Business parks, campuses and logistics yards keep telling us the same thing: they can't find enough night guards. I'd like us to build a driverless wheeled patrol robot that follows a set route outdoors, films by day and night and sends the pictures to the control room. Think 60 a year. It's a mid-priced product: cost matters, but we aren't chasing the cheapest.

It should work an eight-hour shift at about 400 W on average, recharge within five hours, and do 10 km/h on asphalt, gravel and lawns without tearing up the turf. Ramps go up to 10 %. Gates are 1.2 m wide and 2.1 m high. Keep it under 2 m long, with 140 mm of ground clearance, and able to turn round in one go on a 7.5 m road. All up it may weigh 300 kg, including 20 kg of extra sensors that customers will add. The camera has to sit at least 1.5 m up to see over parked cars, pan round endlessly, and tilt from 45° down to straight up. It lives in rain and dust, so IP54. People will lean on it, say 300 N. Anyone standing next to it must be able to stop it by hand, and a guard by radio. One keeper must be able to move a dead one.

The autonomy team has already picked the two lidars: 103 mm across, 72 mm high, each held from below by one 1/4-20 UNC screw and two 5/32 inch pins 88.9 mm apart. We have the usual vehicle-builder's workshop (machining, sheet metal, welding, plastics, coating, electronics assembly) and suppliers for castings, mouldings, extrusions, stampings, gears, rubber and printed parts.

---

## What the route asks of the machine

I design for the full 300 kg: 2,943 N, or 736 N a wheel. A 10 % ramp takes 294 N, and rolling at 3 % takes 88 N. Together that is 382 N, or 96 N m at a 250 mm tyre radius. For a kerb knock I double the wheel load to 1,470 N and add 0.7 of it, 1,030 N, sideways.

## Moving 300 kg without tearing the lawn

**1. Steered front wheels, driven rear wheels.** Skid steering would turn on the spot. At a 1,240 mm wheelbase and 785 mm track, though, all four tyres scrub sideways. To overcome that, each must push along the robot with 0.7 × 736 × 1,240 / √(1,240² + 785²) = 435 N. That is 218 N m on each side's wheels, over twice what the ramp takes from the whole axle, and it rips turf. The 7.5 m road leaves room for car steering, on 20x8-10 turf tyres.

**2. One motor and a differential.** Two hub motors would need two controllers and two brakes. One 1.5 kW motor through 28:1 gives 4.8 × 28 × 0.94 = 126 N m against 96. At 3,000 rpm the wheels turn at 107 rpm, which is 10 km/h. Peak is 300 N m; each half shaft then sees 16 × 150,000 / (π × 21³) = 82 MPa in torsion, counting only the 21 mm left under its keyways. A kerb knock bends it at the wheel bearing with (1,030 × 250 + 1,470 × 50) / 1,534 = 216 MPa. Even doubled for the notch at the bearing's shoulder, that is under the 750 MPa at which quenched and tempered 42CrMo4 yields. The spring-applied brake holds 14 × 28 = 392 N m; the ramp asks for 74.

**3. The rear axle swings as one stiff fork.** Two trailing arms are welded to the axle tubes, so no lateral rod is needed. Gussets lead each arm into all four walls of its tube. The price is that the rear wheels cannot rise separately, so the front suspension follows uneven ground.

**4. Equal wishbones in front.** Arms of 170 mm swinging ±13.4° give about ±39 mm. The tie rods are 154 mm long, close to the arms' length, so a bump hardly steers. In a kerb knock a lower wishbone takes (1,030 × 385 + 1,470 × 152.5) / 145 = 4.3 kN.

**5. Rack steering.** Standing on dry asphalt, a front wheel takes about 0.7 × 736 × 0.105 = 54 N m to turn. At full lock the inner wheel's lever shrinks to about 47 mm and the outer one's stays near 100 mm, so the rack needs about 1.7 kN. The servo's 57 N m on a 22 mm pinion radius gives 2.6 kN.

## A narrow frame with the weight low

**6. Welded tube.** The rails are 330 mm wide overall, which leaves about 14 mm to the inner tyre at full lock and bump. The lower rails are 60 × 40 × 2 tube and the upper ones 40 × 40 × 2, all S235. The 3.8 mm shell can't carry the customers' 20 kg of sensors, so four 20 mm posts are welded to the upper rails. They reach about 20 mm out of the rear deck, each with an M8 thread. At 3 g sideways each takes 147 N. From a sensor whose centre sits 300 mm above its post, that bends the post with 147 × 490 / 785 = 92 MPa, against 235 for S235. The rail's 2 mm wall under the weld has still to be worked out.

**7. Battery between the axles.** 51.2 V × 80 Ah is 4,096 Wh, and a shift uses 3,200. The 42 kg pack slides out sideways on acetal strips. At 25 A it recharges in 3.2 h plus the taper.

## Eyes above the parked cars

**8. A fixed mast.** A telescopic one would add a drive and seals, and the 2.1 m gates don't call for it. The camera axis stands at 1,700 mm. A 300 N push at the mast's stop button bends the 100 × 3 tube to 300 × 733 / 21,500 = 10 MPa.

**9. Worm drives for pan and tilt.** They lock themselves, so holding still takes no power. Each gives 4 N m. The seals take 0.6 at most, and a 20 m/s wind, at 240 N/m² on the 0.022 m² that one camera housing shows when it points straight up, 5.3 N × 0.132 m = 0.7 N m. A slip ring makes pan endless, and a tolerance ring slips at 8 N m before a hand can break the teeth. The wiper needs about 1.5 N × 0.037 m = 0.06 N m and has 0.1.

**10. Lidars on metal.** One sits in the nose, one in the mast. Each stands on metal and is held by its own screw, with its two pins in a bar beneath, so no plastic is clamped.

## Skin, wiring and stopping

**11. Formed shell on bonded ribs.** At 60 a year an injection mould for a 1.2 m skin never pays. Vacuum-formed ASA, 3.8 mm thick, is bonded to five 25.4 mm ABS bows. Four stand on the upper rails; the fifth, at the front shell's rear edge, is screwed to its neighbour.

**12. Two ventilated boxes.** Power and control each have a folded aluminium box. A fan moves 10 W/K, so 100 W warms the air by 10 K.

**13. One stop circuit.** Six buttons, the radio stop, the brake-release switch and the charging plug's switch open a safety relay. It drops two contactors in series and the brake. Buttons on the rear deck corners and the mast's back alone would leave someone at the nose 1.5 m from the nearest, so there is one on the nose and one on each side of the deck too. The four on the deck share the rear shell's plug.

**Bought:** wheels, dampers, motors, gearboxes, brake, worm sets, bearings, battery, sensors and electronics, except two circuit boards.

**Cables:** the two heavy battery cables have a clamp of their own, and the motor and brake cables hang in loops at the swing arm. Mast, rear-shell and skirt leads end in keyed M12 plugs, reached through a wheel arch.

## Making it at 60 a year

- Frame: sawn tube and bar and laser-cut plate, welded in a fixture. Pivots are reamed in line afterwards, so weld distortion drops out.
- Wishbones, uprights, steering housing: milled 6061. Every pocket is open to a cutter, and no casting tool is needed.
- Wheel hubs, pivot pins, half shafts: turned C45 and 42CrMo4.
- Mast fairing and collar: rotationally moulded PA6, with 2° of draft in the collar's niche and recesses.
- Lidar hood, head covers, tail box: laser-sintered PA12, without tools.
- End panels, equipment boxes: 5052 sheet.

## Putting it together

1. Weld and coat the frame; fit nuts and plugs.
2. Build the rear axle on the bench, pin it in, and add its dampers and the arch liners.
3. Fit wishbones, steering gear, front hubs and dampers.
4. Slide in the battery; mount both boxes and the harness.
5. Bolt on mast and nose lidar; lower the rear shell over the mast and the sensor posts; add doors and end panels.
6. Fit fairing, collar and the finished head; plug in their leads below.
7. Front shell, skirts and wheels go on last. With shell and skirts off, the boxes, steering gear and battery doors lie open for service.

## Check against the brief

The hand-height grip for the brake, a stop button over each front wheel arch, the 26:1 reducer and the larger front wheel bearings, all asked for below, are still missing from the model that follows, and must be in it before release.

- Mass: the budget is 250 kg, but the parts add up to an estimated 266 kg. With 20 kg of sensors that is 286 kg of the 300, too close for an estimate to show; to be weighed.
- Width: 995 mm straight ahead, about 1,150 at full lock, for a 1,200 mm gate. Met.
- Height: 1,773 mm, about 1,830 with the cameras tilted; the gate has 2,100. Met.
- Length: 1,831 mm from the nose's stop button to the tow eye, also at full lock, so under 2 m. Met.
- Turning: wheels at 31° and 24° give about 2.4 m at the rear axle and 3.2 m over the outer tyre, so 6.4 m of the 7.5 m road. Met.
- Clearance: 162 mm under the gear case, before the tyres settle. To lose the 22 mm in hand, a tyre would need a footprint of about 205 × 150 mm, so only 736 / 30,750 = 0.024 MPa of air. Met.
- Speed: 10 km/h at the motor's 3,000 rpm, with nothing in hand once the tyres settle. The reducer must come down to about 26:1, which still gives 117 N m; then to be tested.
- Ramp: met on hard ground, 126 N m against 96; on grass to be tested.
- Shift and recharge: 3,200 of 4,096 Wh, and 3.2 h plus the taper out of five. Met by calculation.
- Camera: 1,700 mm up, endless pan, 47° down to 92° up; 1,500 mm, 45° and 90° were asked. Met.
- Lidar mounting: one 1/4-20 UNC screw from below and two 5/32 inch pins 88.9 mm apart for each. Met.
- Set route: to be tested with the autonomy team's software.
- Night pictures and their way to the control room: an infrared lamp beside the zoom camera, and a cellular router. To be tested.
- Turf, IP54: to be tested.
- 300 N lean: I expect the shell to sink about 3 mm. To be tested.
- Radio stop: the receiver sits in the stop circuit; the guard's transmitter is still to be chosen and its range to be tested.
- Stop by hand: buttons on the nose, both sides of the deck, its rear corners and the mast's back. Someone 200 mm from the robot's side has one within 0.9 m; beside the front wheels that takes a step, so there it is **missed**: the front shell needs a button over each wheel arch, which the model doesn't have yet. A knock on the nose's button stops the robot too, until someone resets it at the tail.
- Moving a dead one: **missed.** The keeper screws a handle into the brake release and holds it while he pushes. Rolling takes 88 N plus gear drag. To be tested. On a 10 % ramp a freed robot can run off with up to 294 N, as smooth asphalt holds the tyres back by far less than 88 N. So the release doesn't latch but closes the brake as soon as the keeper lets go; that costs him a hand while he pushes. But its lever lies 310 mm above the ground, where he would have to push bent double. It must be worked from hand height: the pull that the lever needs, and how its 18 mm of travel gets from the swinging axle up to a grip, have to be worked out. So does how he steers: with the servo dead, the front wheels must turn its 50:1 gearbox backwards.
- Customers' sensors: four M8 threads round the mast's foot, 290 mm apart across the robot and 325 mm along it. The centre of the 20 kg may sit up to 300 mm above them, 1,130 mm above the ground. With the robot's own centre of gravity taken high, at 600 mm, both together lie at (266 × 600 + 20 × 1,130) / 286 = 637 mm, and the robot tips at 9.81 × 392 / 637 = 6.0 m/s² sideways. The tightest turn at 10 km/h gives 3.2, and a 10 % slope across it adds 1.0. Met for tipping; the rail's wall under the posts stays open.
- Cost: not costed, so a middling price isn't shown; the parts must be priced at 60 a year.

Weak spots still open:

- Apart from the pan camera, only sonars look backwards, so reversing is held to 0.5 m/s. Whether they see a person in time is to be tested.
- In a kerb knock the inner front wheel bearing sees about 1,030 × 250 / 41 + 900 = 7.2 kN, too close to the 7.8 kN static rating of a 6205 when the knock is assumed. It must grow before release, for instance to a 6305 with 11.6 kN, and the hub with it.
- The welds between trailing arms and axle see an estimated 105 MPa when one wheel climbs a kerb under power, still to be tested; their fatigue life must be worked out first.

design.py (build123d, millimetres) builds the pieces and their assembly, and ends with product, the parts list, where each made piece names the folder of its shop programs. Its other words: bodies: what moves as one, the first standing still; joins: how the copies of a body hold; joints: a tree, each at 0 in the pose drawn; stops: copies that meet at the end of a range; loops: pins that close a linkage; couples: gears, screws, belts and cables; rolls: how it runs on the floor; springs: their two ends; cables: drawn only; order: each copy with the way it comes from, and how far; show: about six seconds of the product at work; along: threaded on before the wire is fixed; slings: cloth or cord fast to two bodies; bends: pressed aside as the other moves; yearly: how many are made in a year; spec: the ratings, loads, sizes and flows of such a product; drives: what moves each axis; tools: tool points with their payload. Part 1 of 5:

FILE: design.py
"""Four-wheeled outdoor patrol robot: +x is its left, -y its front; the front axle lies at y = 0."""
import contextlib
import functools
import math

from build123d import *


SUB = Mode.SUBTRACT
ON_FLOOR = (Align.CENTER, Align.CENTER, Align.MIN)
SIDES = (1, -1)

# ---- Main sizes
WHEELBASE, TRACK = 1240, 785
TYRE_R, TYRE_W = 250, 210
AXLE_Z = TYRE_R
NOSE_Y, TAIL_Y = -245, 1500
MAST_Y = 1143
TILT_Z = 1700
T2, T3, T5, T6, T8, T10 = 1.9, 3.04, 4.76, 6.35, 7.94, 9.53  # stock sheet and plate
CLEAR = {2: 2.4, 3: 3.4, 4: 4.5, 5: 5.5, 6: 6.6, 8: 9, 10: 11, 12: 13}  # clearance holes
PITCH = {2: 0.4, 3: 0.5, 4: 0.7, 5: 0.8, 6: 1, 8: 1.25, 10: 1.5, 12: 1.75, 16: 2, 18: 1, 20: 1.5}


def polar(radius, degrees):
    return radius * math.cos(math.radians(degrees)), radius * math.sin(math.radians(degrees))


def circle_of(radius, count, start=0):
    return [polar(radius, start + 360 * k / count) for k in range(count)]


def corners(a, b):
    return [(s * a, t * b) for s in SIDES for t in SIDES]


def across(y):
    """The plane across the robot at y, with x and z as its axes; its normal points forward."""
    return Plane.XZ.offset(-y)


def section(points):
    """A half section (radius, z) to revolve about z."""
    with BuildSketch(Plane.XZ) as sketch:
        Polygon(*points, align=None)
    return sketch.sketch


def both_sides(half):
    """A whole outline from its +x half."""
    return [*half, *[(-x, y) for x, y in half[::-1] if x]]


def bent(points, thickness, radius, plane):
    """The section of a bent sheet, from the corners of its middle line; radius is the inner one."""
    with BuildSketch(plane) as sketch:
        with BuildLine():
            FilletPolyline(*points, radius=radius + thickness / 2)
        trace(line_width=thickness)
    return sketch.sketch


def tap_hole(size, depth):
    """A blind tapped hole down from z = 0; the drill goes three pitches deeper."""
    core, drilled = (size - PITCH[size]) / 2, depth + 3 * PITCH[size]
    with BuildPart() as hole:
        revolve(section([(0, 0), (size / 2, 0), (size / 2, -depth), (core, -depth), (core, -drilled), (0, -drilled - 0.6 * core)]), Axis.Z)
    return hole.part


def blind_hole(size, depth):
    """Down from z = 0, and ending in the drill's point."""
    with BuildPart() as hole:
        revolve(section([(0, 0), (size / 2, 0), (size / 2, -depth), (0, -depth - 0.3 * size)]), Axis.Z)
    return hole.part


def bush_bore(size, length):
    """A reamed bore down from z = 0, with a lead-in at both ends."""
    r = size / 2
    with BuildPart() as bore:
        revolve(section([(0, 0), (r + 0.5, 0), (r, -0.5), (r, 0.5 - length), (r + 0.5, -length), (0, -length)]), Axis.Z)
    return bore.part


def gear_outline(module, teeth, backlash, shift=0, longer=0):
    """Involute teeth of 20 degrees, one of them on +x; shift moves their profile outward, and longer their tips."""
    pitch_r = module * teeth / 2
    base, root, tip = pitch_r * math.cos(math.radians(20)), pitch_r - 1.25 * module + shift, pitch_r + module + longer
    roll = lambda r: math.degrees(math.tan(a := math.acos(min(base / r, 1))) - a)
    half = lambda r: 90 / teeth - math.degrees((backlash / 2 - shift * math.tan(math.radians(20))) / pitch_r) + roll(pitch_r) - roll(r)
    with BuildSketch() as outline:
        with BuildLine():
            for k in range(teeth):
                at, after = 360 * k / teeth, 360 * (k + 1) / teeth
                flank = [root + (tip - root) * j / 4 for j in range(5)]
                Spline(*[polar(r, at - half(r)) for r in flank])
                ThreePointArc(polar(tip, at - half(tip)), polar(tip, at), polar(tip, at + half(tip)))
                Spline(*[polar(r, at + half(r)) for r in flank])
                Line(polar(root, at + half(root)), polar(root, after - half(root)))
        make_face()
    return outline.sketch


# ---- Standard parts. A screw's origin is the face that bears; nuts, washers and bearings stand on z = 0
SOCKET_HEAD = {2: (3.8, 1.5), 3: (5.5, 2.5), 4: (7, 3), 5: (8.5, 4), 6: (10, 5), 8: (13, 6), 10: (16, 8)}  # head, key
BUTTON_HEAD = {3: (5.7, 2), 4: (7.6, 2.5), 5: (9.5, 3), 6: (10.5, 4), 8: (14, 5)}
CLINCH_HOLE, CLINCH_BODY = {3: 4.2, 4: 5.4, 5: 6.4}, {3: (6.3, 1.5), 4: (7.9, 2), 5: (8.7, 2)}
NUT = {4: (7, 3.2, 5), 6: (10, 5.2, 7), 8: (13, 6.8, 9.2), 10: (16, 8.4, 11.4), 12: (18, 10.8, 14.4), 16: (24, 14.8, 19.6)}  # flats, height, with insert


def hexagon(flats):
    with BuildSketch() as sketch:
        RegularPolygon(flats / 2, 6, major_radius=False)
    return sketch.sketch


def socket_screw(size, length):
    head, key = SOCKET_HEAD[size]
    with BuildPart() as screw:
        revolve(section([(0, -length), (0.44 * size, -length), (size / 2, 0.06 * size - length), (size / 2, 0), (head / 2, 0), (head / 2, 0.9 * size), (head / 2 - 0.1 * size, size), (0, size)]), Axis.Z)
        extrude(Pos(0, 0, size) * hexagon(key), -0.55 * size, mode=SUB)
    return screw.part


def button_screw(size, length):
    head, key = BUTTON_HEAD[size]
    high = 0.55 * size
    with BuildPart() as screw:
        with BuildSketch(Plane.XZ):
            with BuildLine():
                Polyline((0.2 * head + 0.1, high), (0, high), (0, -length), (0.4 * size, -length), (size / 2, 0.1 * size - length), (size / 2, 0), (head / 2, 0), (head / 2, 0.15 * high))
                ThreePointArc((head / 2, 0.15 * high), (0.38 * head, 0.65 * high), (0.2 * head + 0.1, high))
            make_face()
        revolve(axis=Axis.Z)
        extrude(Pos(0, 0, high) * hexagon(key), -0.7 * high, mode=SUB)
    return screw.part


SUNK_HEAD = 6.72  # ISO 10642, M3


def sunk_screw(length):
    """M3; its origin is the top of its head."""
    with BuildPart() as screw:
        revolve(section([(0, -length), (1.2, -length), (1.5, 0.3 - length), (1.5, 1.5 - SUNK_HEAD / 2), (SUNK_HEAD / 2, 0), (0, 0)]), Axis.Z)
        extrude(hexagon(2), -1.3, mode=SUB)
    return screw.part


def set_screw(size, length):
    with BuildPart() as screw:
        revolve(section([(0, -length), (0.39 * size, -length), (size / 2, 0.12 * size - length), (size / 2, 0), (0, 0)]), Axis.Z)
        extrude(hexagon(size / 2), -size / 2, mode=SUB)
    return screw.part


def plain_nut(size, flats, height):
    with BuildPart() as nut:
        extrude(hexagon(flats), height)
        Hole(size / 2)
    return nut.part


def lock_nut(size):
    flats, height, whole = NUT[size]
    with BuildPart() as nut:
        extrude(hexagon(flats), height)
        Cylinder(0.46 * flats, whole, align=ON_FLOOR)
        Hole(size / 2)
    return nut.part


def clinch_nut(size):
    shank, (body, height) = CLINCH_HOLE[size], CLINCH_BODY[size]
    return turned((size / 2, -0.9), (shank / 2, -0.9), (shank / 2, 0), (body / 2, 0), (body / 2, height), (size / 2, height))


def ring(bore, outside, height):
    with BuildPart() as part:
        Cylinder(outside / 2, height, align=ON_FLOOR)
        Hole(bore / 2)
    return part.part


def o_ring(bore, cord):
    with BuildPart() as seal:
        Torus((bore + cord) / 2, cord / 2)
    return seal.part


def flanged_bush(bore, outside, length, flange, thick):
    with BuildPart() as bush:
        revolve(section([(bore / 2, thick), (flange / 2, thick), (flange / 2, 0), (outside / 2, 0), (outside / 2, thick - length + 0.8), (outside / 2 - 0.45, thick - length), (bore / 2, thick - length)]), Axis.Z)
    return bush.part


def standoff(size, length, flats):
    """Male below z = 0, female above."""
    with BuildPart() as post:
        extrude(hexagon(flats), length)
        with Locations((0, 0, -6)):
            Cylinder(size / 2, 6, align=ON_FLOOR)
        with Locations((0, 0, length)):
            Hole(size / 2, 6.5)
    return post.part


def turned(*points):
    """A bought part that is round."""
    with BuildPart() as part:
        revolve(section(points), Axis.Z)
    return part.part


def make_wheel_stud():
    with BuildPart() as bolt:
        extrude(hexagon(18), 7.5)
        with Locations((0, 0, -30)):
            Cylinder(6, 30, align=ON_FLOOR)
    return bolt.part


def make_wheel_nut():
    with BuildPart() as nut:
        extrude(hexagon(18), 12)
        revolve(section([(0, 0), (13, 0), (13, 1.8), (8.9, 3.6), (0, 3.6)]), Axis.Z)
        Hole(6)
    return nut.part


GLAND = {16: (7, 19, 23, 10.8, 22, 5), 25: (9, 30, 30, 17.8, 32, 6)}  # thread length, flats, height, bore; the nut's flats and height


def cable_gland(size):
    """With its sealing ring and dome nut; the wall's face is z = 0."""
    length, flats, height, bore, *_ = GLAND[size]
    r, dome = size / 2, 0.48 * flats
    with BuildPart() as gland:
        revolve(section([(0, -length), (r - 0.7, -length), (r, 0.7 - length), (r, 0), (dome, 0), (dome, 0.8 * height), (bore / 2 + 1, height), (0, height)]), Axis.Z)
        extrude(Pos(0, 0, 1) * hexagon(flats), 0.6 * height)
        Hole(bore / 2)
    return gland.part


KEY_B, KEY_H, KEY_L, KEY_SHAFT, KEY_HUB = 8, 7, 32, 4, 3.3  # DIN 6885 A on a 25 shaft


def make_key():
    with BuildPart() as key:
        with BuildSketch():
            SlotOverall(KEY_L, KEY_B)
        extrude(amount=KEY_H)
    return key.part


def make_circlip():
    """DIN 472, 52 x 2, as it sits in its groove."""
    with BuildPart() as clip:
        with BuildSketch():
            Circle(27.5)
            Circle(23.2, mode=SUB)
            with Locations((0, -25)):
                Rectangle(7.6, 12, mode=SUB)
        extrude(amount=2)
    return clip.part


def dowel(size, length):
    r, lead = size / 2, size / 10
    return turned((0, 0), (r - lead, 0), (r, lead), (r, length - lead), (r - lead, length), (0, length))


def diamond_pin(size, length):
    """A dowel whose head, from z = 0, is relieved to two lands on x. They are ground 0.02 under size, and the shank is p6, to be pressed into an H7 hole."""
    r, land, grip = size / 2 - 0.01, size / 4, 0.016
    with BuildSketch() as head:
        Polygon(*both_sides([(0, -0.7 * r), (r, -land / 2), (r, land / 2), (0, 0.7 * r)]), align=None)
        Circle(r, mode=Mode.INTERSECT)
    with BuildPart() as pin:
        add(dowel(size + grip, length))
        with BuildSketch():
            Circle(size)
            add(head.sketch, mode=SUB)
        extrude(amount=length / 2 + 0.5, mode=SUB)
    return pin.part


def lip_seal(shaft, bore, width):
    """Its closed side is z = 0."""
    r, case = shaft / 2, bore / 2
    return turned((case, 0), (case, width), (case - 2, width), (case - 2, 2), (r + 2.5, 2), (r + 2.5, width - 1), (r, width - 2), (r + 1, 0))


SKIN, TRIM_LAND = 3.8, 9  # the wall after forming, and the upright land that trimming leaves at the rim
SEAM = 1.5
SHELL_JOINT_Y, SHELL_GAP = 940, 1  # two formings, which fit the trimming router; the front one lifts off alone
# Control net of the shell: y, crown z, then (x, z) of deck edge, shoulder, valley, wing crest, wing lip, rim
SHELL_NET = [
    (-285, 552, 180, 553, 215, 552, 245, 552, 285, 552, 308, 536, 309, 506),
    (-245, 599, 190, 600, 225, 599, 255, 598, 312, 598, 343, 572, 344, 540),
    (-210, 630, 195, 636, 232, 630, 262, 621, 335, 624, 373, 596, 374, 564),
    (-165, 668, 200, 677, 245, 665, 277, 644, 362, 656, 402, 626, 403, 594),
    (-110, 703, 205, 712, 258, 700, 292, 664, 392, 686, 441, 660, 442, 625),
    (-50, 720, 215, 725, 272, 716, 310, 676, 412, 698, 464, 678, 465, 644),
    (10, 729, 225, 730, 287, 723, 327, 680, 424, 698, 476, 684, 477, 653),
    (70, 738, 235, 736, 303, 728, 346, 682, 434, 692, 486, 680, 487, 652),
    (125, 747, 245, 743, 321, 733, 367, 684, 440, 676, 496, 662, 497, 634),
    (165, 753, 252, 748, 336, 736, 387, 686, 444, 664, 494, 651, 495, 627),
    (215, 760, 260, 754, 354, 739, 408, 692, 447, 661, 472, 648, 473, 629),
    (270, 768, 266, 761, 368, 743, 422, 697, 448, 664, 454, 648, 455, 631),
    (360, 780, 272, 772, 378, 750, 429, 702, 450, 668, 454, 651, 455, 634),
    (520, 798, 280, 789, 385, 761, 432, 710, 450, 674, 454, 656, 455, 639),
    (750, 812, 285, 805, 390, 776, 434, 720, 450, 683, 454, 664, 455, 647),
    (900, 813, 285, 808, 388, 781, 432, 724, 450, 688, 454, 669, 455, 652),
    (985, 813, 282, 808, 380, 783, 424, 723, 448, 690, 454, 673, 455, 655),
    (1060, 813, 275, 808, 366, 783, 406, 716, 446, 694, 492, 681, 493, 657),
    (1140, 813, 266, 808, 350, 783, 386, 706, 444, 698, 497, 687, 498, 660),
    (1240, 813, 255, 808, 332, 782, 368, 700, 440, 702, 496, 694, 497, 670),
    (1330, 811, 240, 806, 314, 777, 352, 694, 430, 698, 489, 686, 490, 658),
    (1400, 792, 225, 788, 296, 756, 334, 684, 420, 688, 480, 670, 481, 638),
    (1455, 750, 210, 748, 276, 720, 314, 664, 404, 666, 465, 648, 466, 616),
    (1500, 700, 198, 699, 258, 680, 296, 644, 386, 644, 444, 628, 445, 598),
    (1540, 652, 188, 651, 242, 640, 280, 622, 368, 620, 422, 608, 423, 580),
]
SHELL_STEP, SHELL_POINTS = 20, 28
HOOD_EDGE = [(102, 47), (102, -20), (98, -90), (84, -160), (52, -212), (0, -229)]  # half of the lidar hood, from above
NOSE_LIDAR = (0, -158, 631)
LIDAR_D, LIDAR_H = 103, 72
LIDAR_DOWELS, LIDAR_PIN, DOWEL_HOLE = both_sides([(44.45, 0)]), 3.97, 4.2  # its base takes two 5/32 inch pins and a 1/4-20 UNC screw
LIDAR_THREAD, LIDAR_TAPPED, LIDAR_SCREW_HOLE, PIN_SEAT = 6.35, 7.1, 7, 3.94
VISOR_R, VISOR_Z, VISOR_TOP = 58, 692, 711

SKIRT_X, DISH_X, SKIRT_Z = 496, 455, 373
DISH_RUN, DISH_BLEND = 52, 16
FRONT_ARCH = [(283, SKIRT_Z), (276, 461), (250, 520), (213, 571), (170, 607), (140, 624)]
REAR_ARCH = [(972, SKIRT_Z), (990, 481), (1040, 555), (1105, 620), (1165, 658)]
DISH_RIM = [(140, 720), (170, 640), (262, 535), (360, 455), (560, 408), (790, 402), (925, 408), (940, 500), (995, 590), (1080, 660), (1130, 720)]
SKIRT_SCREWS = [(390, 616), (516, 616), (676, 505), (865, 505), (780, 612)]
SKIRT_SONARS = [(312, 598), (862, 622)]

# The mast's sections: z, half width, front and back from the mast's axis
MAST_ROWS = [(796, 143, -178, 153), (850, 137, -168, 145), (920, 130, -157, 135), (1070, 119, -139, 120), (1220, 113, -123, 112), (1340, 110, -115, 110), (1530, 107, -106, 110)]
MAST_FULL = 2.6
MAST_WALL = 3
MAST_TOP, COLLAR_FOOT, COLLAR_TOP = 1340, 1334, 1522  # the top of the mast tube's plate, and the collar's two ends
MAST_EDGE, FAIRING_HOLE, COLLAR_HOLE, POST_HOLE, SLEEVE_HOLE = 6, 130, 66, 19, 17.5
FAIRING_NECK, FAIRING_EDGE, COLLAR_SEAL = 5.5, 4, (3.5, 5)  # the collar laps over the fairing's neck, and squeezes a foam strip on it
NICHE_R, NICHE_COVE, LIDAR_LEAD_HOLE = LIDAR_D / 2 + 3, 1, 16.5
DRAFT, NICHE_GAP = 2, 3.2  # niche and recesses widen toward their mouths; the gap over and under the lidar's axis
SLOT_Z, SLOT_Y, MAST_LIDAR_Y = 1435, -58, -60  # the lidar's window in the collar
LIDAR_LEAD_Z = SLOT_Z + 12
SEAT_D, SEAT_H, SEAT_HOLE, PIN_HOLE, LIDAR_PAD = 24, 7.8, 25, 6, 5  # the lidar stands on a seat that passes the collar's wall; a foam pad seals the holes
BALL_Z, BALL_SEAT_Y, BALL_HOLE, BALL_STEM_HOLE = 1383, -88, 70, 20.5
SPOT_X, SPOT_Z, SPOT_HOLE = 80, 1466, 16.5
MAST_STOP_Z, STOP_SEAT_Y, STOP_SEAT = 1392, 102, 64  # a stop button at hand height on the collar's back
DECK_STOPS = both_sides([(185, 1462), (290, 1025)])  # four on the deck: at each rear corner, and on each side, where they clear the way of the edge bow's screws
NOSE_STOP = (0, 500)  # and one on the nose, under its carrier
FAIRING_SCREWS = [polar(88, angle) for angle in (22, 158, 235, 305)]
HEAD_POST_R, POST_D, POST_NECK, POST_SLEEVE = 90, 16, 12, 17
POST_SPIGOT, SHELF_HOLE, SLEEVE_COLLAR, SLEEVE_PILOT = 6, 13, 20, 1.5  # the shelf's holes leave 0.5 all round the posts' necks
HEAD_POSTS = [polar(HEAD_POST_R, angle) for angle in (-10, 55, 125, 190)]
MAST_SHELF_Z = SLOT_Z - SEAT_H - T8
ROOF_GASKET, FOOT_Z, FOOT_PILOT = 3, COLLAR_TOP + 2, 1  # the head's foot squeezes the gasket, and has a recess for each sleeve
SONAR_HOLE = 20.4
SEAL_T, SEAL_FITTED = 3, 2.3  # rubber washers take up the free side of a moulded wall
HOOD_POSTS = [(70, -112), (-70, -112)]
HOOD_VENTS, VENT = both_sides([(48, 25)]), (78, 8)
SEAM_BEAD = (2, 0.6)  # width and height of the parting line down both sides of the collar
# Bows from rim to rim carry the shells, and stand on the upper rails. The front shell's rear edge has a bow of its own, screwed to the joint bow
BOW_Y, BOW_T, BOW_LEG, BOW_COVE, GLUE_LINE = (150, 560, SHELL_JOINT_Y, 1380), 25.4, 14, 7, 0.15
EDGE_BOW_Y, EDGE_SCREWS, BOW_HOLE = SHELL_JOINT_Y - BOW_T, both_sides([(300, 768)]), 8
BLOCK_W, BLOCK_UNDER, BLOCK_SCREW = 100, 556, (225, 572)  # a block under each front corner is screwed to the nose carrier
NOSE_CREASE_Z, NOSE_LEAN = 425, 6
NOSE_EDGE = [(303, 519), (264, 497), (229, 469), (203, 443), (193, NOSE_CREASE_Z + 2), (192, NOSE_CREASE_Z - 2), (183, 322)]
NOSE_SCREWS, NOSE_SONARS = both_sides([(120, 581), (325, 553)]), both_sides([(296, 558)])
TAIL_EDGE, TAIL_LEG, TAIL_LEG_FOOT = [(330, 560), (265, 480), (245, 330)], (172, 515), (172, 385)
TAIL_SCREWS, TAIL_LAMPS = both_sides([(60, 620), (285, 620), TAIL_LEG, TAIL_LEG_FOOT]), both_sides([(120, 668)])
TAIL_SONARS = both_sides([(365, 606), (220, 350), (75, 350)])  # the low four see what stands close behind the tail
SPEAKER_Z, SPEAKER_PITCH, SPEAKER_CONE = 385, 63, 33  # under the tail box, outside its seal
ISOLATOR_AT, CHARGE_AT, RESET_AT, PANEL_HOLE = (70, 512), (-75, 500), (0, 550), 22.5
SWITCH_SIDE, SWITCH_HOLE, SWITCH_SCREWS, SWITCH_DEPTH, STUD_PITCH = 70, 46, corners(27, 27), 45, 40  # isolator and charge socket share a cut-out and a gasket
TAIL_UNITS = {"Charge relay": ((44, 30, 40), [(-5, 468)]), "Charge fuse": ((44, 22, 30), [(-5, 510)])}
TAIL_BOX, TAIL_BOX_Z, TAIL_BOX_WALL, TAIL_FLANGE, TAIL_FLANGE_T, TAIL_GASKET = (250, 136, 100), 512, 3, 14, 5, 1  # shut round the backs of the switchgear
TAIL_BOX_SCREWS = [*corners(TAIL_BOX[0] / 2 + 7, 55), *corners(50, TAIL_BOX[1] / 2 + 7)]
TAIL_GLANDS = {"battery": (ISOLATOR_AT[0], ISOLATOR_AT[1] + STUD_PITCH / 2, 25), "main": (ISOLATOR_AT[0], ISOLATOR_AT[1] - STUD_PITCH / 2, 25), "reset": (*RESET_AT, 16)}
TAIL_DRAIN = Location(Plane((-100, -TAIL_BOX[1] / 2, 70), z_dir=(0, -1, 0)))


def blend(net, u):
    """The cubic B-spline over the rows of a control net, at u from 0 to 1."""
    spans = len(net) - 3
    knots = [min(max(k - 3, 0), spans) for k in range(len(net) + 4)]
    t = u * spans
    first = min(max(int(t), 0), spans - 1)
    rows = [list(row) for row in net[first:first + 4]]
    for level in (1, 2, 3):
        for j in range(3, level - 1, -1):
            share = (t - knots[first + j]) / (knots[first + j + 4 - level] - knots[first + j])
            rows[j] = [a + (b - a) * share for a, b in zip(rows[j - 1], rows[j])]
    return rows[3]


@functools.cache
def row_at(net, value):
    """The blended row whose first number is value."""
    low, high = -0.05, 1
    for _ in range(40):
        middle = (low + high) / 2
        low, high = (middle, high) if blend(net, middle)[0] < value else (low, middle)
    return blend(net, low)


def shell_point(y, u):
    """The shell's outside at y; u runs from the right rim (0) to the left rim (1)."""
    row = row_at(tuple(SHELL_NET), y)
    half = list(zip(row[2::2], row[3::2]))
    x, z = blend([(-x, z) for x, z in half[::-1]] + [(0, row[1])] + half, u)
    return Vector(x, y, z)


@functools.cache
def shell_line(y, depth):
    """Points across the shell at y, that far under its outside. The outside ends at the rim's land."""
    foot, start, points = rim_z(y) + (0 if depth else TRIM_LAND), 0, []
    for _ in range(0 if depth else 8):
        start += (foot - shell_point(y, start).Z) * 1e-4 / (shell_point(y, start + 1e-4).Z - shell_point(y, start).Z)
    for k in range(2 * SHELL_POINTS + 1):
        u = start + (1 - 2 * start) * k / (2 * SHELL_POINTS)
        normal = (shell_point(y, u + 1e-4) - shell_point(y, u - 1e-4)).cross(shell_point(y + 1, u) - shell_point(y - 1, u)).normalized()
        points.append(shell_point(y, u) + Vector(normal.X, 0, normal.Z) * (-depth / (normal.X ** 2 + normal.Z ** 2)))
    for end, near in ((0, 1), (-1, -2)):
        points[end] += (points[near] - points[end]) * ((foot - points[end].Z) / (points[near].Z - points[end].Z))
    return points


def rim_z(y):
    return shell_point(y, 0).Z


def shell_curve(y, depth):
    points = shell_line(y, depth)
    return Edge.make_spline(points, parameters=list(range(len(points))))


def stations(y0, y1):
    count = max(round((y1 - y0) / SHELL_STEP), 3)
    return [y0 + (y1 - y0) * k / count for k in range(count + 1)]


def shell_wall(y0, y1):
    """Sections through the shell's wall."""
    faces = []
    for y in stations(y0, y1):
        outer, inner = shell_curve(y, 0), shell_curve(y, SKIN)
        rims = [Wire.make_polygon([outer @ end, outer @ end - (0, 0, TRIM_LAND), inner @ end], close=False) for end in (1, 0)]
        faces.append(Face(Wire([outer, *rims[0].edges(), inner, *rims[1].edges()])))
    return faces


def under_shell(y0, y1, depth, floor=480):
    """All that lies under the shell, from that far below its outside."""
    wires = []
    for y in stations(y0, y1):
        top = shell_curve(y, depth)
        a, b = top @ 0, top @ 1
        wires.append(Wire([top, *Wire.make_polygon([b, (b.X, y, floor), (a.X, y, floor), a], close=False).edges()]))
    return Solid.make_loft(wires)


def hood_outline(gap):
    half = [(x + gap * min(x / 80, 1), y - gap * (1 if y < -200 else -1 if y > 0 else 0)) for x, y in HOOD_EDGE]
    with BuildSketch(Plane.XY.offset(560)) as outline:
        with BuildLine():
            edge = Spline(*half, *[(-x, y) for x, y in half[-2::-1]])
            Line(edge @ 1, edge @ 0)
        make_face()
        fillet(outline.vertices(), 8 + gap)
    return outline.sketch


def mast_points(z, inset):
    _, half, front, back = row_at(tuple(MAST_ROWS), z)
    bulge = lambda v: math.copysign(abs(v) ** (2 / MAST_FULL), v)
    return [((half - inset) * bulge(c), (front + back) / 2 + ((back - front) / 2 - inset) * bulge(s), z) for c, s in circle_of(1, 24, 97.5)]


def mast_section(z, inset=0):
    """The mast's outline at z, about its own axis."""
    return Face(Wire([Edge.make_spline(mast_points(z, inset), periodic=True, parameters=list(range(25)))]))


def make_front_shell():
    with BuildPart() as shell:
        loft(shell_wall(NOSE_Y, SHELL_JOINT_Y - SHELL_GAP))
        extrude(hood_outline(SEAM), 300, mode=SUB)
    return shell.part


def on_deck(x, y):
    """The place on the shell's outside over a point, with z along its normal."""
    low, high = 0, 1
    for _ in range(30):
        u = (low + high) / 2
        low, high = (u, high) if shell_point(y, u).X < x else (low, u)
    normal = (shell_point(y, u + 1e-3) - shell_point(y, u - 1e-3)).cross(shell_point(y + 1, u) - shell_point(y - 1, u))
    return Location(Plane(origin=shell_point(y, u), z_dir=normal))


def make_rear_shell():
    with BuildPart() as shell:
        loft(shell_wall(SHELL_JOINT_Y, TAIL_Y))
        extrude(Pos(0, MAST_Y, -30) * mast_section(MAST_ROWS[0][0], -SEAM), 80, dir=(0, 0, 1), mode=SUB)
        with Locations(*[on_deck(*stop) for stop in DECK_STOPS]):
            Cylinder(PANEL_HOLE / 2, 14, mode=SUB)
        with Locations(*[(x, y, 800) for x, y in SENSOR_POSTS]):
            Cylinder(SENSOR_POST / 2 + SEAM, 60, mode=SUB)
    return shell.part


def dish_rim(inset, x):
    """The outline of the skirt's dish on the plane x, drawn in by inset."""
    points = []
    for k in range(41):
        (y, z), ahead, behind = blend(DISH_RIM, k / 40), blend(DISH_RIM, k / 40 + 1e-4), blend(DISH_RIM, k / 40 - 1e-4)
        way = Vector(0, ahead[0] - behind[0], ahead[1] - behind[1]).normalized()
        points.append(Vector(x, y - way.Z * inset, z + way.Y * inset))
    rim = Edge.make_spline(points, parameters=list(range(41)))
    a, b = points[0], points[-1]
    return Wire([rim, *Wire.make_polygon([b, (x, b.Y, 800), (x, a.Y, 800), a], close=False).edges()])


def skirt_body(depth, floor=420):
    """The skirt's form from that far under its outside: a flat face with a dish sunk into it, both edges rounded."""
    slope = math.atan2(SKIRT_X - DISH_X, DISH_RUN)
    tangent, turns = DISH_BLEND * math.tan(slope / 2), [slope * k / 6 for k in (1, 3, 6)]
    brow = [((DISH_BLEND - depth) * math.sin(a) - tangent, SKIRT_X - DISH_BLEND + (DISH_BLEND - depth) * math.cos(a)) for a in turns]
    cove = [(DISH_RUN + tangent - (DISH_BLEND + depth) * math.sin(a), DISH_X + DISH_BLEND - (DISH_BLEND + depth) * math.cos(a)) for a in turns[::-1]]
    flank = [tuple(a + (b - a) * k / 6 for a, b in zip(brow[-1], cove[0])) for k in range(1, 6)]
    profile = [(brow[0][0] - 3, SKIRT_X - depth + 0.15), *brow, *flank, *cove[:-1], (cove[-1][0] + 0.5, DISH_X - depth)]
    with BuildPart() as body:
        with BuildSketch(Plane.YZ.offset(floor)):
            Polygon((90, 330), (1215, 330), (1215, 700), (90, 700), align=None)
        extrude(amount=SKIRT_X - depth - floor)
        add(Solid.make_loft([dish_rim(inset, x) for inset, x in profile]), mode=SUB)
    return body.part


def skirt_outline():
    top = [(y, rim_z(y) - SEAM) for y in stations(FRONT_ARCH[-1][0], REAR_ARCH[-1][0])]
    with BuildSketch(Plane.YZ.offset(400)) as outline:
        with BuildLine():
            front, rear = Spline(*FRONT_ARCH), Spline(*REAR_ARCH)
            Line(front @ 0, rear @ 0)
            seam = Spline(*top)
            Line(front @ 1, seam @ 0)
            Line(rear @ 1, seam @ 1)
        make_face()
    return outline.sketch


def make_left_skirt():
    with BuildPart() as skirt:
        add(skirt_body(0))
        add(skirt_body(SKIN, 410), mode=SUB)
        extrude(skirt_outline(), 120, dir=(1, 0, 0), mode=Mode.INTERSECT)
        with BuildSketch(Plane.YZ.offset(400)):
            with Locations(*SKIRT_SCREWS):
                Circle(CLEAR[5] / 2)
            with Locations(*SKIRT_SONARS):
                Circle(SONAR_HOLE / 2)
        extrude(amount=120, mode=SUB)
    return skirt.part


def make_right_skirt():
    with BuildPart() as skirt:
        add(mirror(make_left_skirt(), Plane.YZ, mode=Mode.PRIVATE))
    return skirt.part


def make_lidar_hood():
    """The insert in the nose, with the visor over the lidar and two vents at its rear edge."""
    x, y, z = NOSE_LIDAR
    y0, y1 = NOSE_Y, HOOD_EDGE[0][1] + 13
    with BuildPart() as visor:
        with BuildSketch(Plane.XY.offset(z + 20)):
            with BuildLine():
                CenterArc((x, y), VISOR_R, 180, 180)
                Polyline((VISOR_R, y), (VISOR_R + 8, -60), (-VISOR_R - 8, -60), (-VISOR_R, y))
            make_face()
        extrude(amount=VISOR_TOP - z - 20)
        fillet(visor.edges().group_by(Axis.Z)[-1], 3)
        with BuildSketch(Plane.YZ):
            Polygon((y - 70, z), (y - 12, z), (y + 16, VISOR_Z - 14), (y + 16, VISOR_Z), (y - 70, VISOR_Z), align=None)
        extrude(amount=80, both=True, mode=SUB)
    with BuildPart() as hood:
        add(under_shell(y0, y1, 0))
        extrude(hood_outline(0), 300, mode=Mode.INTERSECT)
        add(visor.part)
        add(under_shell(y0 - 5, y1 + 5, SKIN, 470), mode=SUB)
        with BuildSketch(Plane.XY.offset(z)):
            with Locations(*HOOD_POSTS):
                Circle(6)
        extrude(amount=shell_point(HOOD_POSTS[0][1], 0.5).Z - z - 3.5)
        with Locations(*[(*post, z) for post in HOOD_POSTS]):
            Hole(2.5, 10)
        with Locations((x, y, z - 30)):
            Cylinder(LIDAR_D / 2 + 2, LIDAR_H + 32, align=ON_FLOOR, mode=SUB)
        with BuildSketch(Plane.XY.offset(z)):
            with Locations(*HOOD_VENTS):
                SlotOverall(*VENT)
        extrude(amount=150, mode=SUB)
    return hood.part


def shell_rib(y, outline):
    """A plate across the robot at y, whose upper edge is bonded to the shell's inside."""
    with BuildPart() as rib:
        extrude(across(y) * outline, BOW_T / 2, both=True)
        add(under_shell(max(y - 30, NOSE_Y), y + 30, SKIN + GLUE_LINE), mode=Mode.INTERSECT)
    return rib.part


def bow(y, middle, wing):
    """Its legs reach down between the upper rails; middle is the height of its underside there, and wing its underside beyond them."""
    leg, foot = RAIL_IN - 0.3, UPPER_Z - 14
    with BuildSketch() as outline:
        Polygon(*both_sides([(leg - BOW_LEG - 35, middle), (leg - BOW_LEG, UPPER_TOP + 10), (leg - BOW_LEG, foot), (leg, foot), (leg, UPPER_TOP), *wing, (wing[-1][0], 830)]), align=None)
        fillet(outline.vertices().filter_by(lambda v: UPPER_TOP < v.Y and abs(v.X) < wing[-1][0]), 3 * BOW_COVE)
        chamfer(outline.vertices().group_by(Axis.Y)[0], 2)
        with Locations(*both_sides([(leg + BOW_COVE, UPPER_TOP)])):
            Circle(BOW_COVE, mode=SUB)  # clear of the rail's corner
    with BuildPart() as rib:
        add(shell_rib(y, outline.sketch))
        with Locations(*[Plane.YZ.offset(s * (leg - BOW_LEG / 2)) * Pos(y, UPPER_Z) for s in SIDES]):
            Cylinder(3.5, BOW_LEG + 2, mode=SUB)
    return rib.part


def make_front_bow():
    return bow(BOW_Y[0], 680, [(500, UPPER_TOP)])


def make_middle_bow():
    return bow(BOW_Y[1], 725, [(180, UPPER_TOP), (255, 715), (340, 715), (440, 648), (470, 648)])


def make_joint_bow():
    with BuildPart() as rib:
        add(bow(BOW_Y[2], 735, [(180, UPPER_TOP), (255, 725), (340, 725), (440, 660), (470, 660)]))
        with Locations(across(BOW_Y[2])), Locations(*EDGE_SCREWS):
            Hole(BOW_HOLE / 2)
    return rib.part


def make_edge_bow():
    with BuildSketch() as outline:
        Polygon(*both_sides([(340, 750), (430, 660), (470, 660), (470, 830)]), align=None)
        fillet(outline.vertices().filter_by(lambda v: abs(v.X) < 470), 3 * BOW_COVE)
    with BuildPart() as rib:
        add(shell_rib(EDGE_BOW_Y, outline.sketch))
        with Locations(across(EDGE_BOW_Y)), Locations(*EDGE_SCREWS):
            Hole(3.5)
    return rib.part


def make_rear_bow():
    return bow(BOW_Y[3], 720, [(180, UPPER_TOP), (235, 680), (285, 680), (330, 650), (500, 650)])


def make_left_nose_block():
    with BuildSketch() as outline:
        with Locations((BLOCK_SCREW[0], BLOCK_UNDER)):
            Rectangle(BLOCK_W, 100, align=(Align.CENTER, Align.MIN))
        with Locations(BLOCK_SCREW):
            Circle(BOW_HOLE / 2, mode=SUB)
    return shell_rib(FRAME_FRONT + BOW_T / 2, outline.sketch)


def make_right_nose_block():
    with BuildPart() as block:
        add(mirror(make_left_nose_block(), Plane.YZ, mode=Mode.PRIVATE))
    return block.part


def panel_outline(y, edge):
    """An end panel: it follows the shell's opening above, and its own edge below."""
    top = [(p.X, p.Z) for p in shell_line(y, SKIN + 1.2)]
    with BuildSketch() as outline:
        with BuildLine():
            Spline(*top)
            Polyline(top[-1], *both_sides(edge), top[0])
        make_face()
    return outline.sketch


def make_nose_panel():
    middle = NOSE_PANEL_Y - T3 / 2
    drop = NOSE_CREASE_Z - NOSE_EDGE[-1][1]
    with BuildPart() as panel:
        extrude(bent([(middle, 620), (middle, NOSE_CREASE_Z), (middle + drop * math.tan(math.radians(NOSE_LEAN)), NOSE_EDGE[-1][1] + 1)], T3, 4, Plane.YZ), 360, both=True)
        extrude(across(middle) * panel_outline(NOSE_Y, NOSE_EDGE), 30, both=True, mode=Mode.INTERSECT)
        with BuildSketch(across(middle)):
            with Locations(*NOSE_SCREWS):
                Circle(CLEAR[5] / 2)
            with Locations(*NOSE_SONARS):
                Circle(SONAR_HOLE / 2)
            with Locations(NOSE_STOP):
                Circle(PANEL_HOLE / 2)
        extrude(amount=T3, both=True, mode=SUB)
    return panel.part


def make_tail_panel():
    """It carries the lamps, sonars, switchgear and loudspeaker, and screens the brake's release"""
    with BuildPart() as panel:
        with BuildSketch():
            add(panel_outline(TAIL_Y, TAIL_EDGE))
            for places, size in ((TAIL_SCREWS, CLEAR[5]), (TAIL_SONARS, SONAR_HOLE), ([*TAIL_LAMPS, RESET_AT], PANEL_HOLE), ([ISOLATOR_AT, CHARGE_AT], SWITCH_HOLE), (unit_screws(TAIL_UNITS), CLEAR[4])):
                with Locations(*places):
                    Circle(size / 2, mode=SUB)
            with Locations(ISOLATOR_AT, CHARGE_AT), Locations(*SWITCH_SCREWS):
                Circle(CLEAR[4] / 2, mode=SUB)
            with Locations((0, SPEAKER_Z)):
                with GridLocations(SPEAKER_PITCH, SPEAKER_PITCH, 2, 2):
                    Circle(CLEAR[4] / 2, mode=SUB)
                with GridLocations(0, 10, 1, 5):
                    SlotOverall(52, 5, mode=SUB)
                with Locations((0, 2 - SPEAKER_CONE)):
                    SlotOverall(16, 5, mode=SUB)  # it drains the cone
            with Locations((0, TAIL_BOX_Z)), Locations(*TAIL_BOX_SCREWS):
                Circle(CLEAR[4] / 2, mode=SUB)
            with Locations((0, UPPER_Z)):
                RectangleRounded(T8 + 4, TUBE + 4, 2, mode=SUB)  # for the tow eye
        extrude(amount=T3)
    return panel.part


def tail_flange():
    length, height, _ = TAIL_BOX
    with BuildSketch() as flange:
        RectangleRounded(length + 2 * TAIL_FLANGE, height + 2 * TAIL_FLANGE, 12)
        RectangleRounded(length - 2 * TAIL_BOX_WALL, height - 2 * TAIL_BOX_WALL, 5, mode=SUB)
        with Locations(*TAIL_BOX_SCREWS):
            Circle(CLEAR[4] / 2, mode=SUB)
    return flange.sketch


def make_tail_box():
    """Its flange is z = 0; the glands stand in its floor, and a breather drains its lowest wall."""
    length, height, depth = TAIL_BOX
    with BuildPart() as box:
        extrude(tail_flange(), TAIL_FLANGE_T)
        for wall, mode in ((0, Mode.ADD), (TAIL_BOX_WALL, SUB)):
            with BuildSketch():
                RectangleRounded(length - 2 * wall, height - 2 * wall, 8 - wall)
            extrude(amount=depth - wall, mode=mode)
        for x, z, size in TAIL_GLANDS.values():
            with Locations((x, z - TAIL_BOX_Z, depth)):
                Hole(size / 2 + 0.25, TAIL_BOX_WALL)
        with Locations(TAIL_DRAIN):
            Hole(SPOT_HOLE / 2, TAIL_BOX_WALL)
    return box.part


def make_tail_gasket():
    with BuildPart() as gasket:
        extrude(tail_flange(), TAIL_GASKET)
    return gasket.part


def make_switch_gasket():
    with BuildPart() as gasket:
        with BuildSketch():
            RectangleRounded(SWITCH_SIDE, SWITCH_SIDE, 6)
            Circle(SWITCH_HOLE / 2, mode=SUB)
            with Locations(*SWITCH_SCREWS):
                Circle(CLEAR[4] / 2, mode=SUB)
        extrude(amount=TAIL_GASKET)
    return gasket.part


def mast_body(z0, z1, inset, count=8):
    return Solid.make_loft([mast_section(z0 + (z1 - z0) * k / count, inset).outer_wire() for k in range(count + 1)])


def fairing_form(depth, foot):
    """The fairing's form, that far under its outside."""
    shoulder = COLLAR_FOOT - 1 - depth
    with BuildPart() as form:
        add(mast_body(foot, shoulder, depth))
        fillet(form.edges().group_by(Axis.Z)[-1], FAIRING_EDGE - depth)
        extrude(Pos(0, 0, shoulder - COLLAR_FOOT) * mast_section(COLLAR_FOOT, FAIRING_NECK + depth), MAST_TOP + MAST_WALL - depth - shoulder, dir=(0, 0, 1))
        fillet(form.edges().group_by(Axis.Z)[-1], FAIRING_EDGE - depth)
        fillet(min(form.edges().filter_by_position(Axis.Z, shoulder - 0.1, shoulder + 0.1), key=lambda edge: edge.length), NICHE_COVE + depth)
    return form.part


def make_mast_fairing():
    foot = MAST_ROWS[0][0]
    with BuildPart() as fairing:
        add(fairing_form(0, foot))
        add(fairing_form(MAST_WALL, foot - 1), mode=SUB)
        with Locations((0, 0, MAST_TOP + MAST_WALL)):
            Hole(FAIRING_HOLE / 2, 5)
            with Locations(*FAIRING_SCREWS):
                Hole(CLEAR[5] / 2, 5)
            with Locations(*HEAD_POSTS):
                Hole(POST_HOLE / 2, MAST_WALL + 0.1)
    return fairing.part


def make_collar_seal():
    width, height = COLLAR_SEAL
    with BuildPart() as seal:
        extrude(Pos(0, 0, -height) * mast_section(COLLAR_FOOT + height, FAIRING_NECK - width), height, dir=(0, 0, 1))
        extrude(mast_section(COLLAR_FOOT, FAIRING_NECK), height, dir=(0, 0, 1), mode=SUB)
    return seal.part


def seam_beads():
    heights = [COLLAR_FOOT + 2 + (COLLAR_TOP - COLLAR_FOOT - 12) * k / 3 for k in range(4)]
    with BuildSketch(Plane.XZ) as beads:
        with BuildLine():
            crest = Spline(*[(row_at(tuple(MAST_ROWS), z)[1] + SEAM_BEAD[1], z) for z in heights])
            Polyline(crest @ 1, crest @ 1 - (2, 0), crest @ 0 - (2, 0), crest @ 0)
        make_face()
        mirror(about=Plane.YZ)
    return beads.sketch


def collar_form(depth, foot):
    """The collar's form, that far under its outside: a niche for the lidar, a socket for the ball camera, and a flat for the stop button."""
    with BuildPart() as niche:
        with BuildSketch(Plane.XY.offset(SLOT_Z - 20)) as plan:
            with Locations((0, SLOT_Y + depth - 50)):
                Rectangle(260, 100)
            with Locations((0, MAST_LIDAR_Y)):
                Circle(NICHE_R + depth)
            fillet(plan.vertices().filter_by(lambda corner: abs(corner.Y - SLOT_Y - depth) < 0.1 and abs(corner.X) < 100), MAST_EDGE - depth)
        extrude(amount=LIDAR_H + 40)
        for s in SIDES:
            face = (0, MAST_LIDAR_Y, SLOT_Z + LIDAR_H / 2 + s * (LIDAR_H / 2 + NICHE_GAP + depth))
            split(bisect_by=Plane(face, z_dir=(0, -math.tan(math.radians(DRAFT)), -s)))
        fillet(niche.edges().filter_by(lambda edge: edge.center().Y > SLOT_Y - 5 and edge.bounding_box().size.Z < 10), NICHE_COVE + depth)
    with BuildPart() as socket:
        with BuildSketch(across(BALL_SEAT_Y + depth)):
            with Locations((0, BALL_Z)):
                Circle(BALL_HOLE / 2 + depth)
        extrude(amount=60, taper=-DRAFT)
        fillet(socket.edges().sort_by(Axis.Y)[-1], NICHE_COVE + depth)
    with BuildPart() as flat:
        with BuildSketch(Plane.ZX.offset(STOP_SEAT_Y - depth)):
            with Locations((MAST_STOP_Z, 0)):
                Circle(STOP_SEAT / 2 + depth)
        extrude(amount=30, taper=-DRAFT)
        fillet(flat.edges().sort_by(Axis.Y)[0], NICHE_COVE + depth)
    with BuildPart() as form:
        add(mast_body(foot, COLLAR_TOP - depth, depth, 3))
        fillet(form.edges().group_by(Axis.Z)[-1], 9 - depth)
        add([niche.part, socket.part, flat.part], mode=SUB)
        if not depth:
            extrude(seam_beads(), SEAM_BEAD[0] / 2, both=True)
    return form.part


def make_mast_collar():
    """The top of the mast, with the lidar, two spot cameras beside it, and the ball camera. Its roof lies on the posts' sleeves."""
    with BuildPart() as collar:
        add(collar_form(0, COLLAR_FOOT))
        add(collar_form(MAST_WALL, COLLAR_FOOT - 1), mode=SUB)
        with Locations(across(STOP_SEAT_Y - MAST_WALL) * Pos(0, MAST_STOP_Z)):
            Hole(PANEL_HOLE / 2, 5)
        with Locations(across(BALL_SEAT_Y) * Pos(0, BALL_Z)):
            Hole(BALL_STEM_HOLE / 2, 5)
        with Locations(*[across(SLOT_Y) * Pos(s * SPOT_X, SPOT_Z) for s in SIDES]):
            Hole(SPOT_HOLE / 2, 5)
        with Locations(across(MAST_LIDAR_Y + LIDAR_D / 2) * Pos(0, LIDAR_LEAD_Z)):
            Hole(LIDAR_LEAD_HOLE / 2, 8)
        with Locations((0, MAST_LIDAR_Y, SLOT_Z)):
            Hole(SEAT_HOLE / 2, SEAT_H)
            with Locations(*LIDAR_DOWELS):
                Hole(PIN_HOLE / 2, SEAT_H)
        with Locations((0, 0, COLLAR_TOP)):
            Hole(COLLAR_HOLE / 2, 5)
            with Locations(*HEAD_POSTS):
                Hole(SLEEVE_HOLE / 2, 7)
    return collar.part


# ---- Wheels: axis along z, the outer side toward +z, the tread's middle at z = 0
BEAD_R, FLANGE_R, RIM_HALF = 127, 143, 89
DISC_Z, DISC_T = 4, 4
STUD_CIRCLE, HUB_PILOT = 100, 62
TREAD_ROWS, TREAD_DEPTH, GROOVE = 56, 7, 6
BLOCK_EDGES = ([-122, -66, -33, 0, 33, 66, 122], [-122, -82, -50, -17, 17, 50, 82, 122])  # across the tread, in two rows
CROWN_R, SHOULDER_R = 260, 42


def tyre_point(run, depth):
    """(radius, z) on the tyre, run mm from the tread's middle and that far under it."""
    turn = math.asin((TYRE_W / 2 - SHOULDER_R) / (CROWN_R - SHOULDER_R))
    angle = min(abs(run) / CROWN_R, turn)
    r, z = TYRE_R - CROWN_R + (CROWN_R - SHOULDER_R) * math.cos(angle), (CROWN_R - SHOULDER_R) * math.sin(angle)
    angle += max(abs(run) - CROWN_R * turn, 0) / SHOULDER_R
    return r + (SHOULDER_R - depth) * math.cos(angle), math.copysign(z + (SHOULDER_R - depth) * math.sin(angle), run)


def tread_block(start, end):
    with BuildSketch(Plane.XZ) as block:
        with BuildLine():
            runs = (start, (start + end) / 2, end)
            top = ThreePointArc(*[tyre_point(run, 0 if abs(run) < 110 else 3) for run in runs])
            Polyline(top @ 1, tyre_point(end, 18), tyre_point(start, 18), top @ 0)
        make_face()
    return revolve(block.sketch, Axis.Z, 360 / TREAD_ROWS - math.degrees(GROOVE / TYRE_R), mode=Mode.PRIVATE)


def make_tyre():
    """20x8-10 turf tyre, bought: blocks in brick bond that run over the shoulders."""
    pitch = 360 / TREAD_ROWS
    blocks = [Rot(0, 0, row * pitch + pitch / 10) * tread_block(a + GROOVE / 3, b - GROOVE / 3) for row, edges in enumerate(BLOCK_EDGES) for a, b in zip(edges, edges[1:])]
    with BuildPart() as sector:
        with BuildSketch(Plane.XZ):
            with BuildLine():
                ThreePointArc(tyre_point(-76, TREAD_DEPTH), tyre_point(0, TREAD_DEPTH), tyre_point(76, TREAD_DEPTH))
                ThreePointArc((222, -74), (233, 0), (222, 74))
                for s in SIDES:
                    shoulder = ThreePointArc(*[tyre_point(s * run, TREAD_DEPTH) for run in (76, 100, 126)])
                    ThreePointArc(shoulder @ 1, (175, s * 102), (FLANGE_R + 2, s * 93))
                    Polyline((FLANGE_R + 2, s * 93), (FLANGE_R + 2, s * RIM_HALF), (BEAD_R, s * RIM_HALF), (BEAD_R, s * 76), (150, s * 84))
                    ThreePointArc((150, s * 84), (190, s * 93), (222, s * 74))
            make_face()
        revolve(axis=Axis.Z, revolution_arc=2 * pitch)
        add(blocks)
    ends = sector.faces().filter_by(GeomType.PLANE).filter_by(lambda face: face.bounding_box().size.Z > 2 * RIM_HALF)
    skin = [face for face in sector.faces() if face not in ends]
    return Part([Solid(Shell([place * face for place in PolarLocations(0, TREAD_ROWS // 2) for face in skin])).fix()])


def make_rim():
    """Pressed steel drop-centre rim 10x7, bought."""
    line = [(FLANGE_R, 89), (BEAD_R, 89), (BEAD_R, 64), (120, 57), (120, 42), (108, 32), (108, -20), (BEAD_R - 5, -34), (BEAD_R - 5, -60), (BEAD_R, -66), (BEAD_R, -89), (FLANGE_R, -89)]
    back = [(FLANGE_R, -96), (139, -96), (137, -92), (124, -92), (124, -67), (119, -61), (119, -35), (105, -21), (105, -6), (84, DISC_Z - 8), (72, DISC_Z), (HUB_PILOT / 2, DISC_Z),
            (HUB_PILOT / 2, DISC_Z + DISC_T), (73, DISC_Z + DISC_T), (85, DISC_Z - 4), (101, -1), (105, 10), (105, 33), (117, 43), (117, 58), (124, 65), (124, 92), (137, 92), (139, 96), (FLANGE_R, 96)]
    with BuildPart() as rim:
        revolve(section(line + back), Axis.Z)
        with BuildSketch(Plane.XY.offset(DISC_Z)):
            with PolarLocations(STUD_CIRCLE / 2, 4):
                Circle(CLEAR[12] / 2)
        extrude(amount=DISC_T, mode=SUB)
        with Locations(Pos(0, 119, 50) * Rot(62, 0, 0)):  # valve
            Cylinder(4.5, 30, align=ON_FLOOR)
    return rim.part


TUBE, TUBE_WALL, RAIL_H = 40, 2, 60
RAIL_X, LOWER_Z, UPPER_Z = 145, 312, 620  # the rails' axes; the inner tyre clears them at full lock and bump
FRAME_FRONT, LOWER_END, UPPER_END = -228, 945, 1480
POST_Y = (FRAME_FRONT + TUBE / 2, 340, LOWER_END - TUBE / 2)
CROSS_AT = [(POST_Y[0], LOWER_Z - 10), (POST_Y[1], LOWER_Z), (820, LOWER_Z), (-70, UPPER_Z), (POST_Y[1], UPPER_Z), (750, UPPER_Z), (UPPER_END - 40, UPPER_Z)]
LOWER_TOP, UPPER_UNDER, UPPER_TOP = LOWER_Z + RAIL_H / 2, UPPER_Z - TUBE / 2, UPPER_Z + TUBE / 2
RAIL_IN, RAIL_OUT = RAIL_X - TUBE / 2, RAIL_X + TUBE / 2
STRUT_RUN = 200
CRUSH_D, CRUSH_WALL, CRUSH_HOLE = 10, 1.5, 10.2

LINER_BOLTS, LINER_T = (-20, 300, 1010, 1180), 2
BOX_Y, BOX_MOUNT = (370, 750), 139
CLAMP_Y, CLAMP_X, TIE_Y = (340, 738, 915), ([-100], [-90, -30, 11, 63], [-90, -30, 11, 58, 99]), 1060
PIN, LUG_DROP = 12, 32
STANDOFF = 10
NOSE_PANEL_Y, TAIL_PANEL_Y = FRAME_FRONT - T5 - STANDOFF, UPPER_END + T5 + STANDOFF  # their inner faces
MAST_FOOT, MAST_BOLTS, MAST_D, MAST_TUBE_WALL, MAST_PLATE_R = 180, corners(70, 70), 100, 3, 99
BAY_X, BAY_Y, BAY_HALF, BAY_TOP, BAY_FLANGE = 365, 633, 267, 597, 30
DOOR_SCREWS = [(BAY_Y + s * (BAY_HALF - 17), z) for s in SIDES for z in (399, 497, 575)]
STIFFENER_SCREWS = [(475, z) for z in (365, 471, 575)]
BATTERY, BATTERY_BOLT_X, RUNNER_Y, RUNNER = (550, 380, 235), 292, 140, (614, 40, 4)
BATTERY_BOLTS = corners(BATTERY_BOLT_X, RUNNER_Y)
SLIDE_ENDS, SLIDE_W, SLIDE_GROOVE, SLIDE_SCREWS = (-320, 358), 60, 3, (-240, 40, 335)
BATTERY_Z = LOWER_TOP + T3 + T6 - SLIDE_GROOVE
TOW_EYE_Y, TOW_HOLE = 1524, 24
SENSOR_POSTS, SENSOR_POST, SENSOR_TOP = [(s * RAIL_X, y) for s in SIDES for y in (1000, 1325)], 20, 830  # for customers' sensors
MAST_BORE, HEAD_SOCKET = 80, polar(11, 50)
MAST_LEADS = {"head": (*HEAD_SOCKET, 8), "ball camera": (14, -22, 5), "mast lidar": (0, 32, 6), "left spot camera": (28, 4, 3), "right spot camera": (-24, -3, 3), "mast stop": (-32, 10, 5)}  # x, y, diameter
# Head, collar, rear shell and skirts keep their leads. These end in plugs, each keyed to its own socket, which a hand reaches through a wheel arch
SOCKET_Y, SOCKET_PITCH, SOCKET_Z, PLUG_L = MAST_Y - MAST_FOOT / 2 - 5 + T3, 28, 612, 45
MAST_SOCKETS = {lead: (SOCKET_PITCH * (column - 1.5), SOCKET_Z - SOCKET_PITCH * row)
                for row, leads in enumerate((("mast stop", "right spot camera", "ball camera", "left spot camera"), (None, "mast lidar", "head", "stop"))) for column, lead in enumerate(leads) if lead}
SKIRT_SOCKET = (330, 570)


def box_tube(width, height, wall, length):
    """Along z from 0."""
    with BuildPart() as tube:
        with BuildSketch():
            RectangleRounded(width, height, wall + 1)
            RectangleRounded(width - 2 * wall, height - 2 * wall, 1, mode=SUB)
        extrude(amount=length)
    return tube.part


def make_lower_rail():
    return box_tube(TUBE, RAIL_H, TUBE_WALL, LOWER_END - FRAME_FRONT)


def make_rail_plug():
    """Bought, and knocked into a lower rail once the frame is coated; its head covers the sawn end, at z = 0."""
    head, deep, rib, skin = 3, 17, 1, 1.6
    with BuildPart() as plug:
        with BuildSketch():
            RectangleRounded(TUBE, RAIL_H, TUBE_WALL + 1)
        extrude(amount=head)
        fillet(plug.edges().group_by(Axis.Z)[-1], head / 2)
        with BuildSketch(*[Plane.XY.offset(-z) for z in (4, 8, 12)]):
            RectangleRounded(TUBE - 2 * TUBE_WALL, RAIL_H - 2 * TUBE_WALL, 1)
        extrude(amount=-rib)
        for inset, mode in ((TUBE_WALL + rib, Mode.ADD), (TUBE_WALL + rib + skin, SUB)):
            with BuildSketch():
                RectangleRounded(TUBE - 2 * inset, RAIL_H - 2 * inset, 1)
            extrude(amount=-deep, mode=mode)
    return plug.part


def make_post():
    return box_tube(TUBE, TUBE, TUBE_WALL, UPPER_UNDER - LOWER_TOP)


def make_cross_tube():
    return box_tube(TUBE, TUBE, TUBE_WALL, 2 * RAIL_IN)


def make_upper_rail():
    """z runs along the robot's y, and -y is up. The front end is mitred to clear the nose."""
    with BuildPart() as rail:
        add(Pos(0, 0, FRAME_FRONT - 1) * box_tube(TUBE, TUBE, TUBE_WALL, UPPER_END - FRAME_FRONT + 1))
        split(bisect_by=Plane((0, 0, FRAME_FRONT + TUBE / 2), z_dir=(0, 1, 1)))
        with Locations(*[Plane.YZ * Pos(0, y) for y in BOW_Y + LINER_BOLTS]):
            Hole(CRUSH_HOLE / 2)
        with Locations(*[Plane.XZ * Pos(0, y + s * BOX_MOUNT, TUBE / 2) for y in BOX_Y for s in SIDES]):
            Hole(4.5, 5)  # for M6 rivet nuts
    return rail.part


def make_crush_sleeve():
    """Welded through a rail, so that a bolt can be drawn tight."""
    return ring(CRUSH_D - 2 * CRUSH_WALL, CRUSH_D, TUBE)


def make_strut():
    length = STRUT_RUN * math.sqrt(2)
    with BuildPart() as strut:
        add(Pos(0, 0, -TUBE) * box_tube(TUBE, TUBE, TUBE_WALL, length + 2 * TUBE))
        split(bisect_by=Plane((0, 0, 0), z_dir=(0, 1, 1)))
        split(bisect_by=Plane((0, 0, length), z_dir=(0, 1, -1)))
    return strut.part


def make_bulkhead():
    """It carries all four wishbone pivots, and the steering gear."""
    with BuildPart() as plate:
        with BuildSketch():
            Polygon(*both_sides([(92, ARM_Z[0] - 22), (RAIL_IN, LOWER_TOP - RAIL_H), (RAIL_IN, LOWER_TOP), (92, ARM_Z[1] + 22)]), align=None)
            with Locations((0, 335)):
                RectangleRounded(90, 90, 20, mode=SUB)
            with Locations(*[(s * ARM_IN, z) for s in SIDES for z in ARM_Z]):
                Circle(PIN / 2, mode=SUB)
            with Locations(*GEAR_BOLTS):
                Circle(CLEAR[8] / 2, mode=SUB)
            with Locations((PINION_X, RACK_Z)):
                Circle(7, mode=SUB)  # for the key of the yoke's plug
        extrude(amount=T8)
    return plate.part


def make_damper_tower():
    x, z = DAMPER_TOP
    with BuildPart() as plate:
        with BuildSketch() as outline:
            Polygon(*both_sides([(x + 20, UPPER_TOP), (x + 20, z + 20)]), align=None)
            fillet(outline.vertices(), 12)
            with Locations((x, z), (-x, z)):
                Circle(PIN / 2, mode=SUB)
        extrude(amount=T5)
    return plate.part


def make_pivot_lug():
    """Pairs of it hang from the rails, for the swing arm and the rear dampers."""
    with BuildPart() as lug:
        with BuildSketch() as outline:
            Polygon(*both_sides([(18, -18), (26, LUG_DROP), (26, LUG_DROP + 30)]), align=None)
            fillet(outline.vertices().group_by(Axis.Y)[0], 12)
            Circle(PIN / 2, mode=SUB)
        extrude(amount=T5)
    return lug.part


def make_nose_carrier():
    with BuildPart() as plate:
        with BuildSketch():
            Polygon(*both_sides([(305, 532), (334, 545), (334, 563), (305, 584), (140, 590)]), align=None)
            with Locations(*NOSE_SCREWS):
                Circle(2.5, mode=SUB)
            with Locations(*both_sides([BLOCK_SCREW])):
                Circle(3, mode=SUB)
            with Locations(*NOSE_SONARS):
                Circle(12, mode=SUB)
        extrude(amount=T5)
    return plate.part


def make_tail_carrier():
    """Its legs back the panel beside the switchgear and the low sonars."""
    x, z = TAIL_LEG_FOOT
    with BuildPart() as plate:
        with BuildSketch():
            with Locations((0, UPPER_Z)):
                RectangleRounded(600, TUBE + 8, 6)
                RectangleRounded(60, TUBE + 24, 6)
            with Locations(*both_sides([(x, z - 12)])):
                RectangleRounded(60, UPPER_Z - z + 12, 6, align=(Align.CENTER, Align.MIN))
            with Locations(*TAIL_SCREWS):
                Circle(2.5, mode=SUB)
            with Locations((0, UPPER_Z)):
                Rectangle(T8 + 0.2, TUBE + 0.2, mode=SUB)
        extrude(amount=T5)
    return plate.part


def make_tow_eye():
    """It stands on the last cross tube, and passes the carrier and the tail panel; x is the robot's y."""
    start = CROSS_AT[-1][0] + TUBE / 2
    with BuildPart() as eye:
        with BuildSketch():
            with Locations((start, UPPER_Z)):
                Rectangle(TOW_EYE_Y - start, TUBE, align=(Align.MIN, Align.CENTER))
            with Locations((TOW_EYE_Y, UPPER_Z)):
                Circle(TUBE / 2)
                Circle(TOW_HOLE / 2, mode=SUB)
        extrude(amount=T8)
    return eye.part


def make_lidar_shelf():
    back = CROSS_AT[3][0] - TUBE / 2
    with BuildPart() as shelf:
        with BuildSketch():
            Polygon(*both_sides([(40, -188), (RAIL_IN, -160), (RAIL_IN, back)]), align=None)
            with Locations(NOSE_LIDAR[:2]):
                Circle(LIDAR_SCREW_HOLE / 2, mode=SUB)
                with Locations(*LIDAR_DOWELS):
                    Circle(DOWEL_HOLE / 2, mode=SUB)
            with Locations(*HOOD_POSTS):
                Circle(CLEAR[4] / 2, mode=SUB)
        extrude(amount=T3)
    return shelf.part
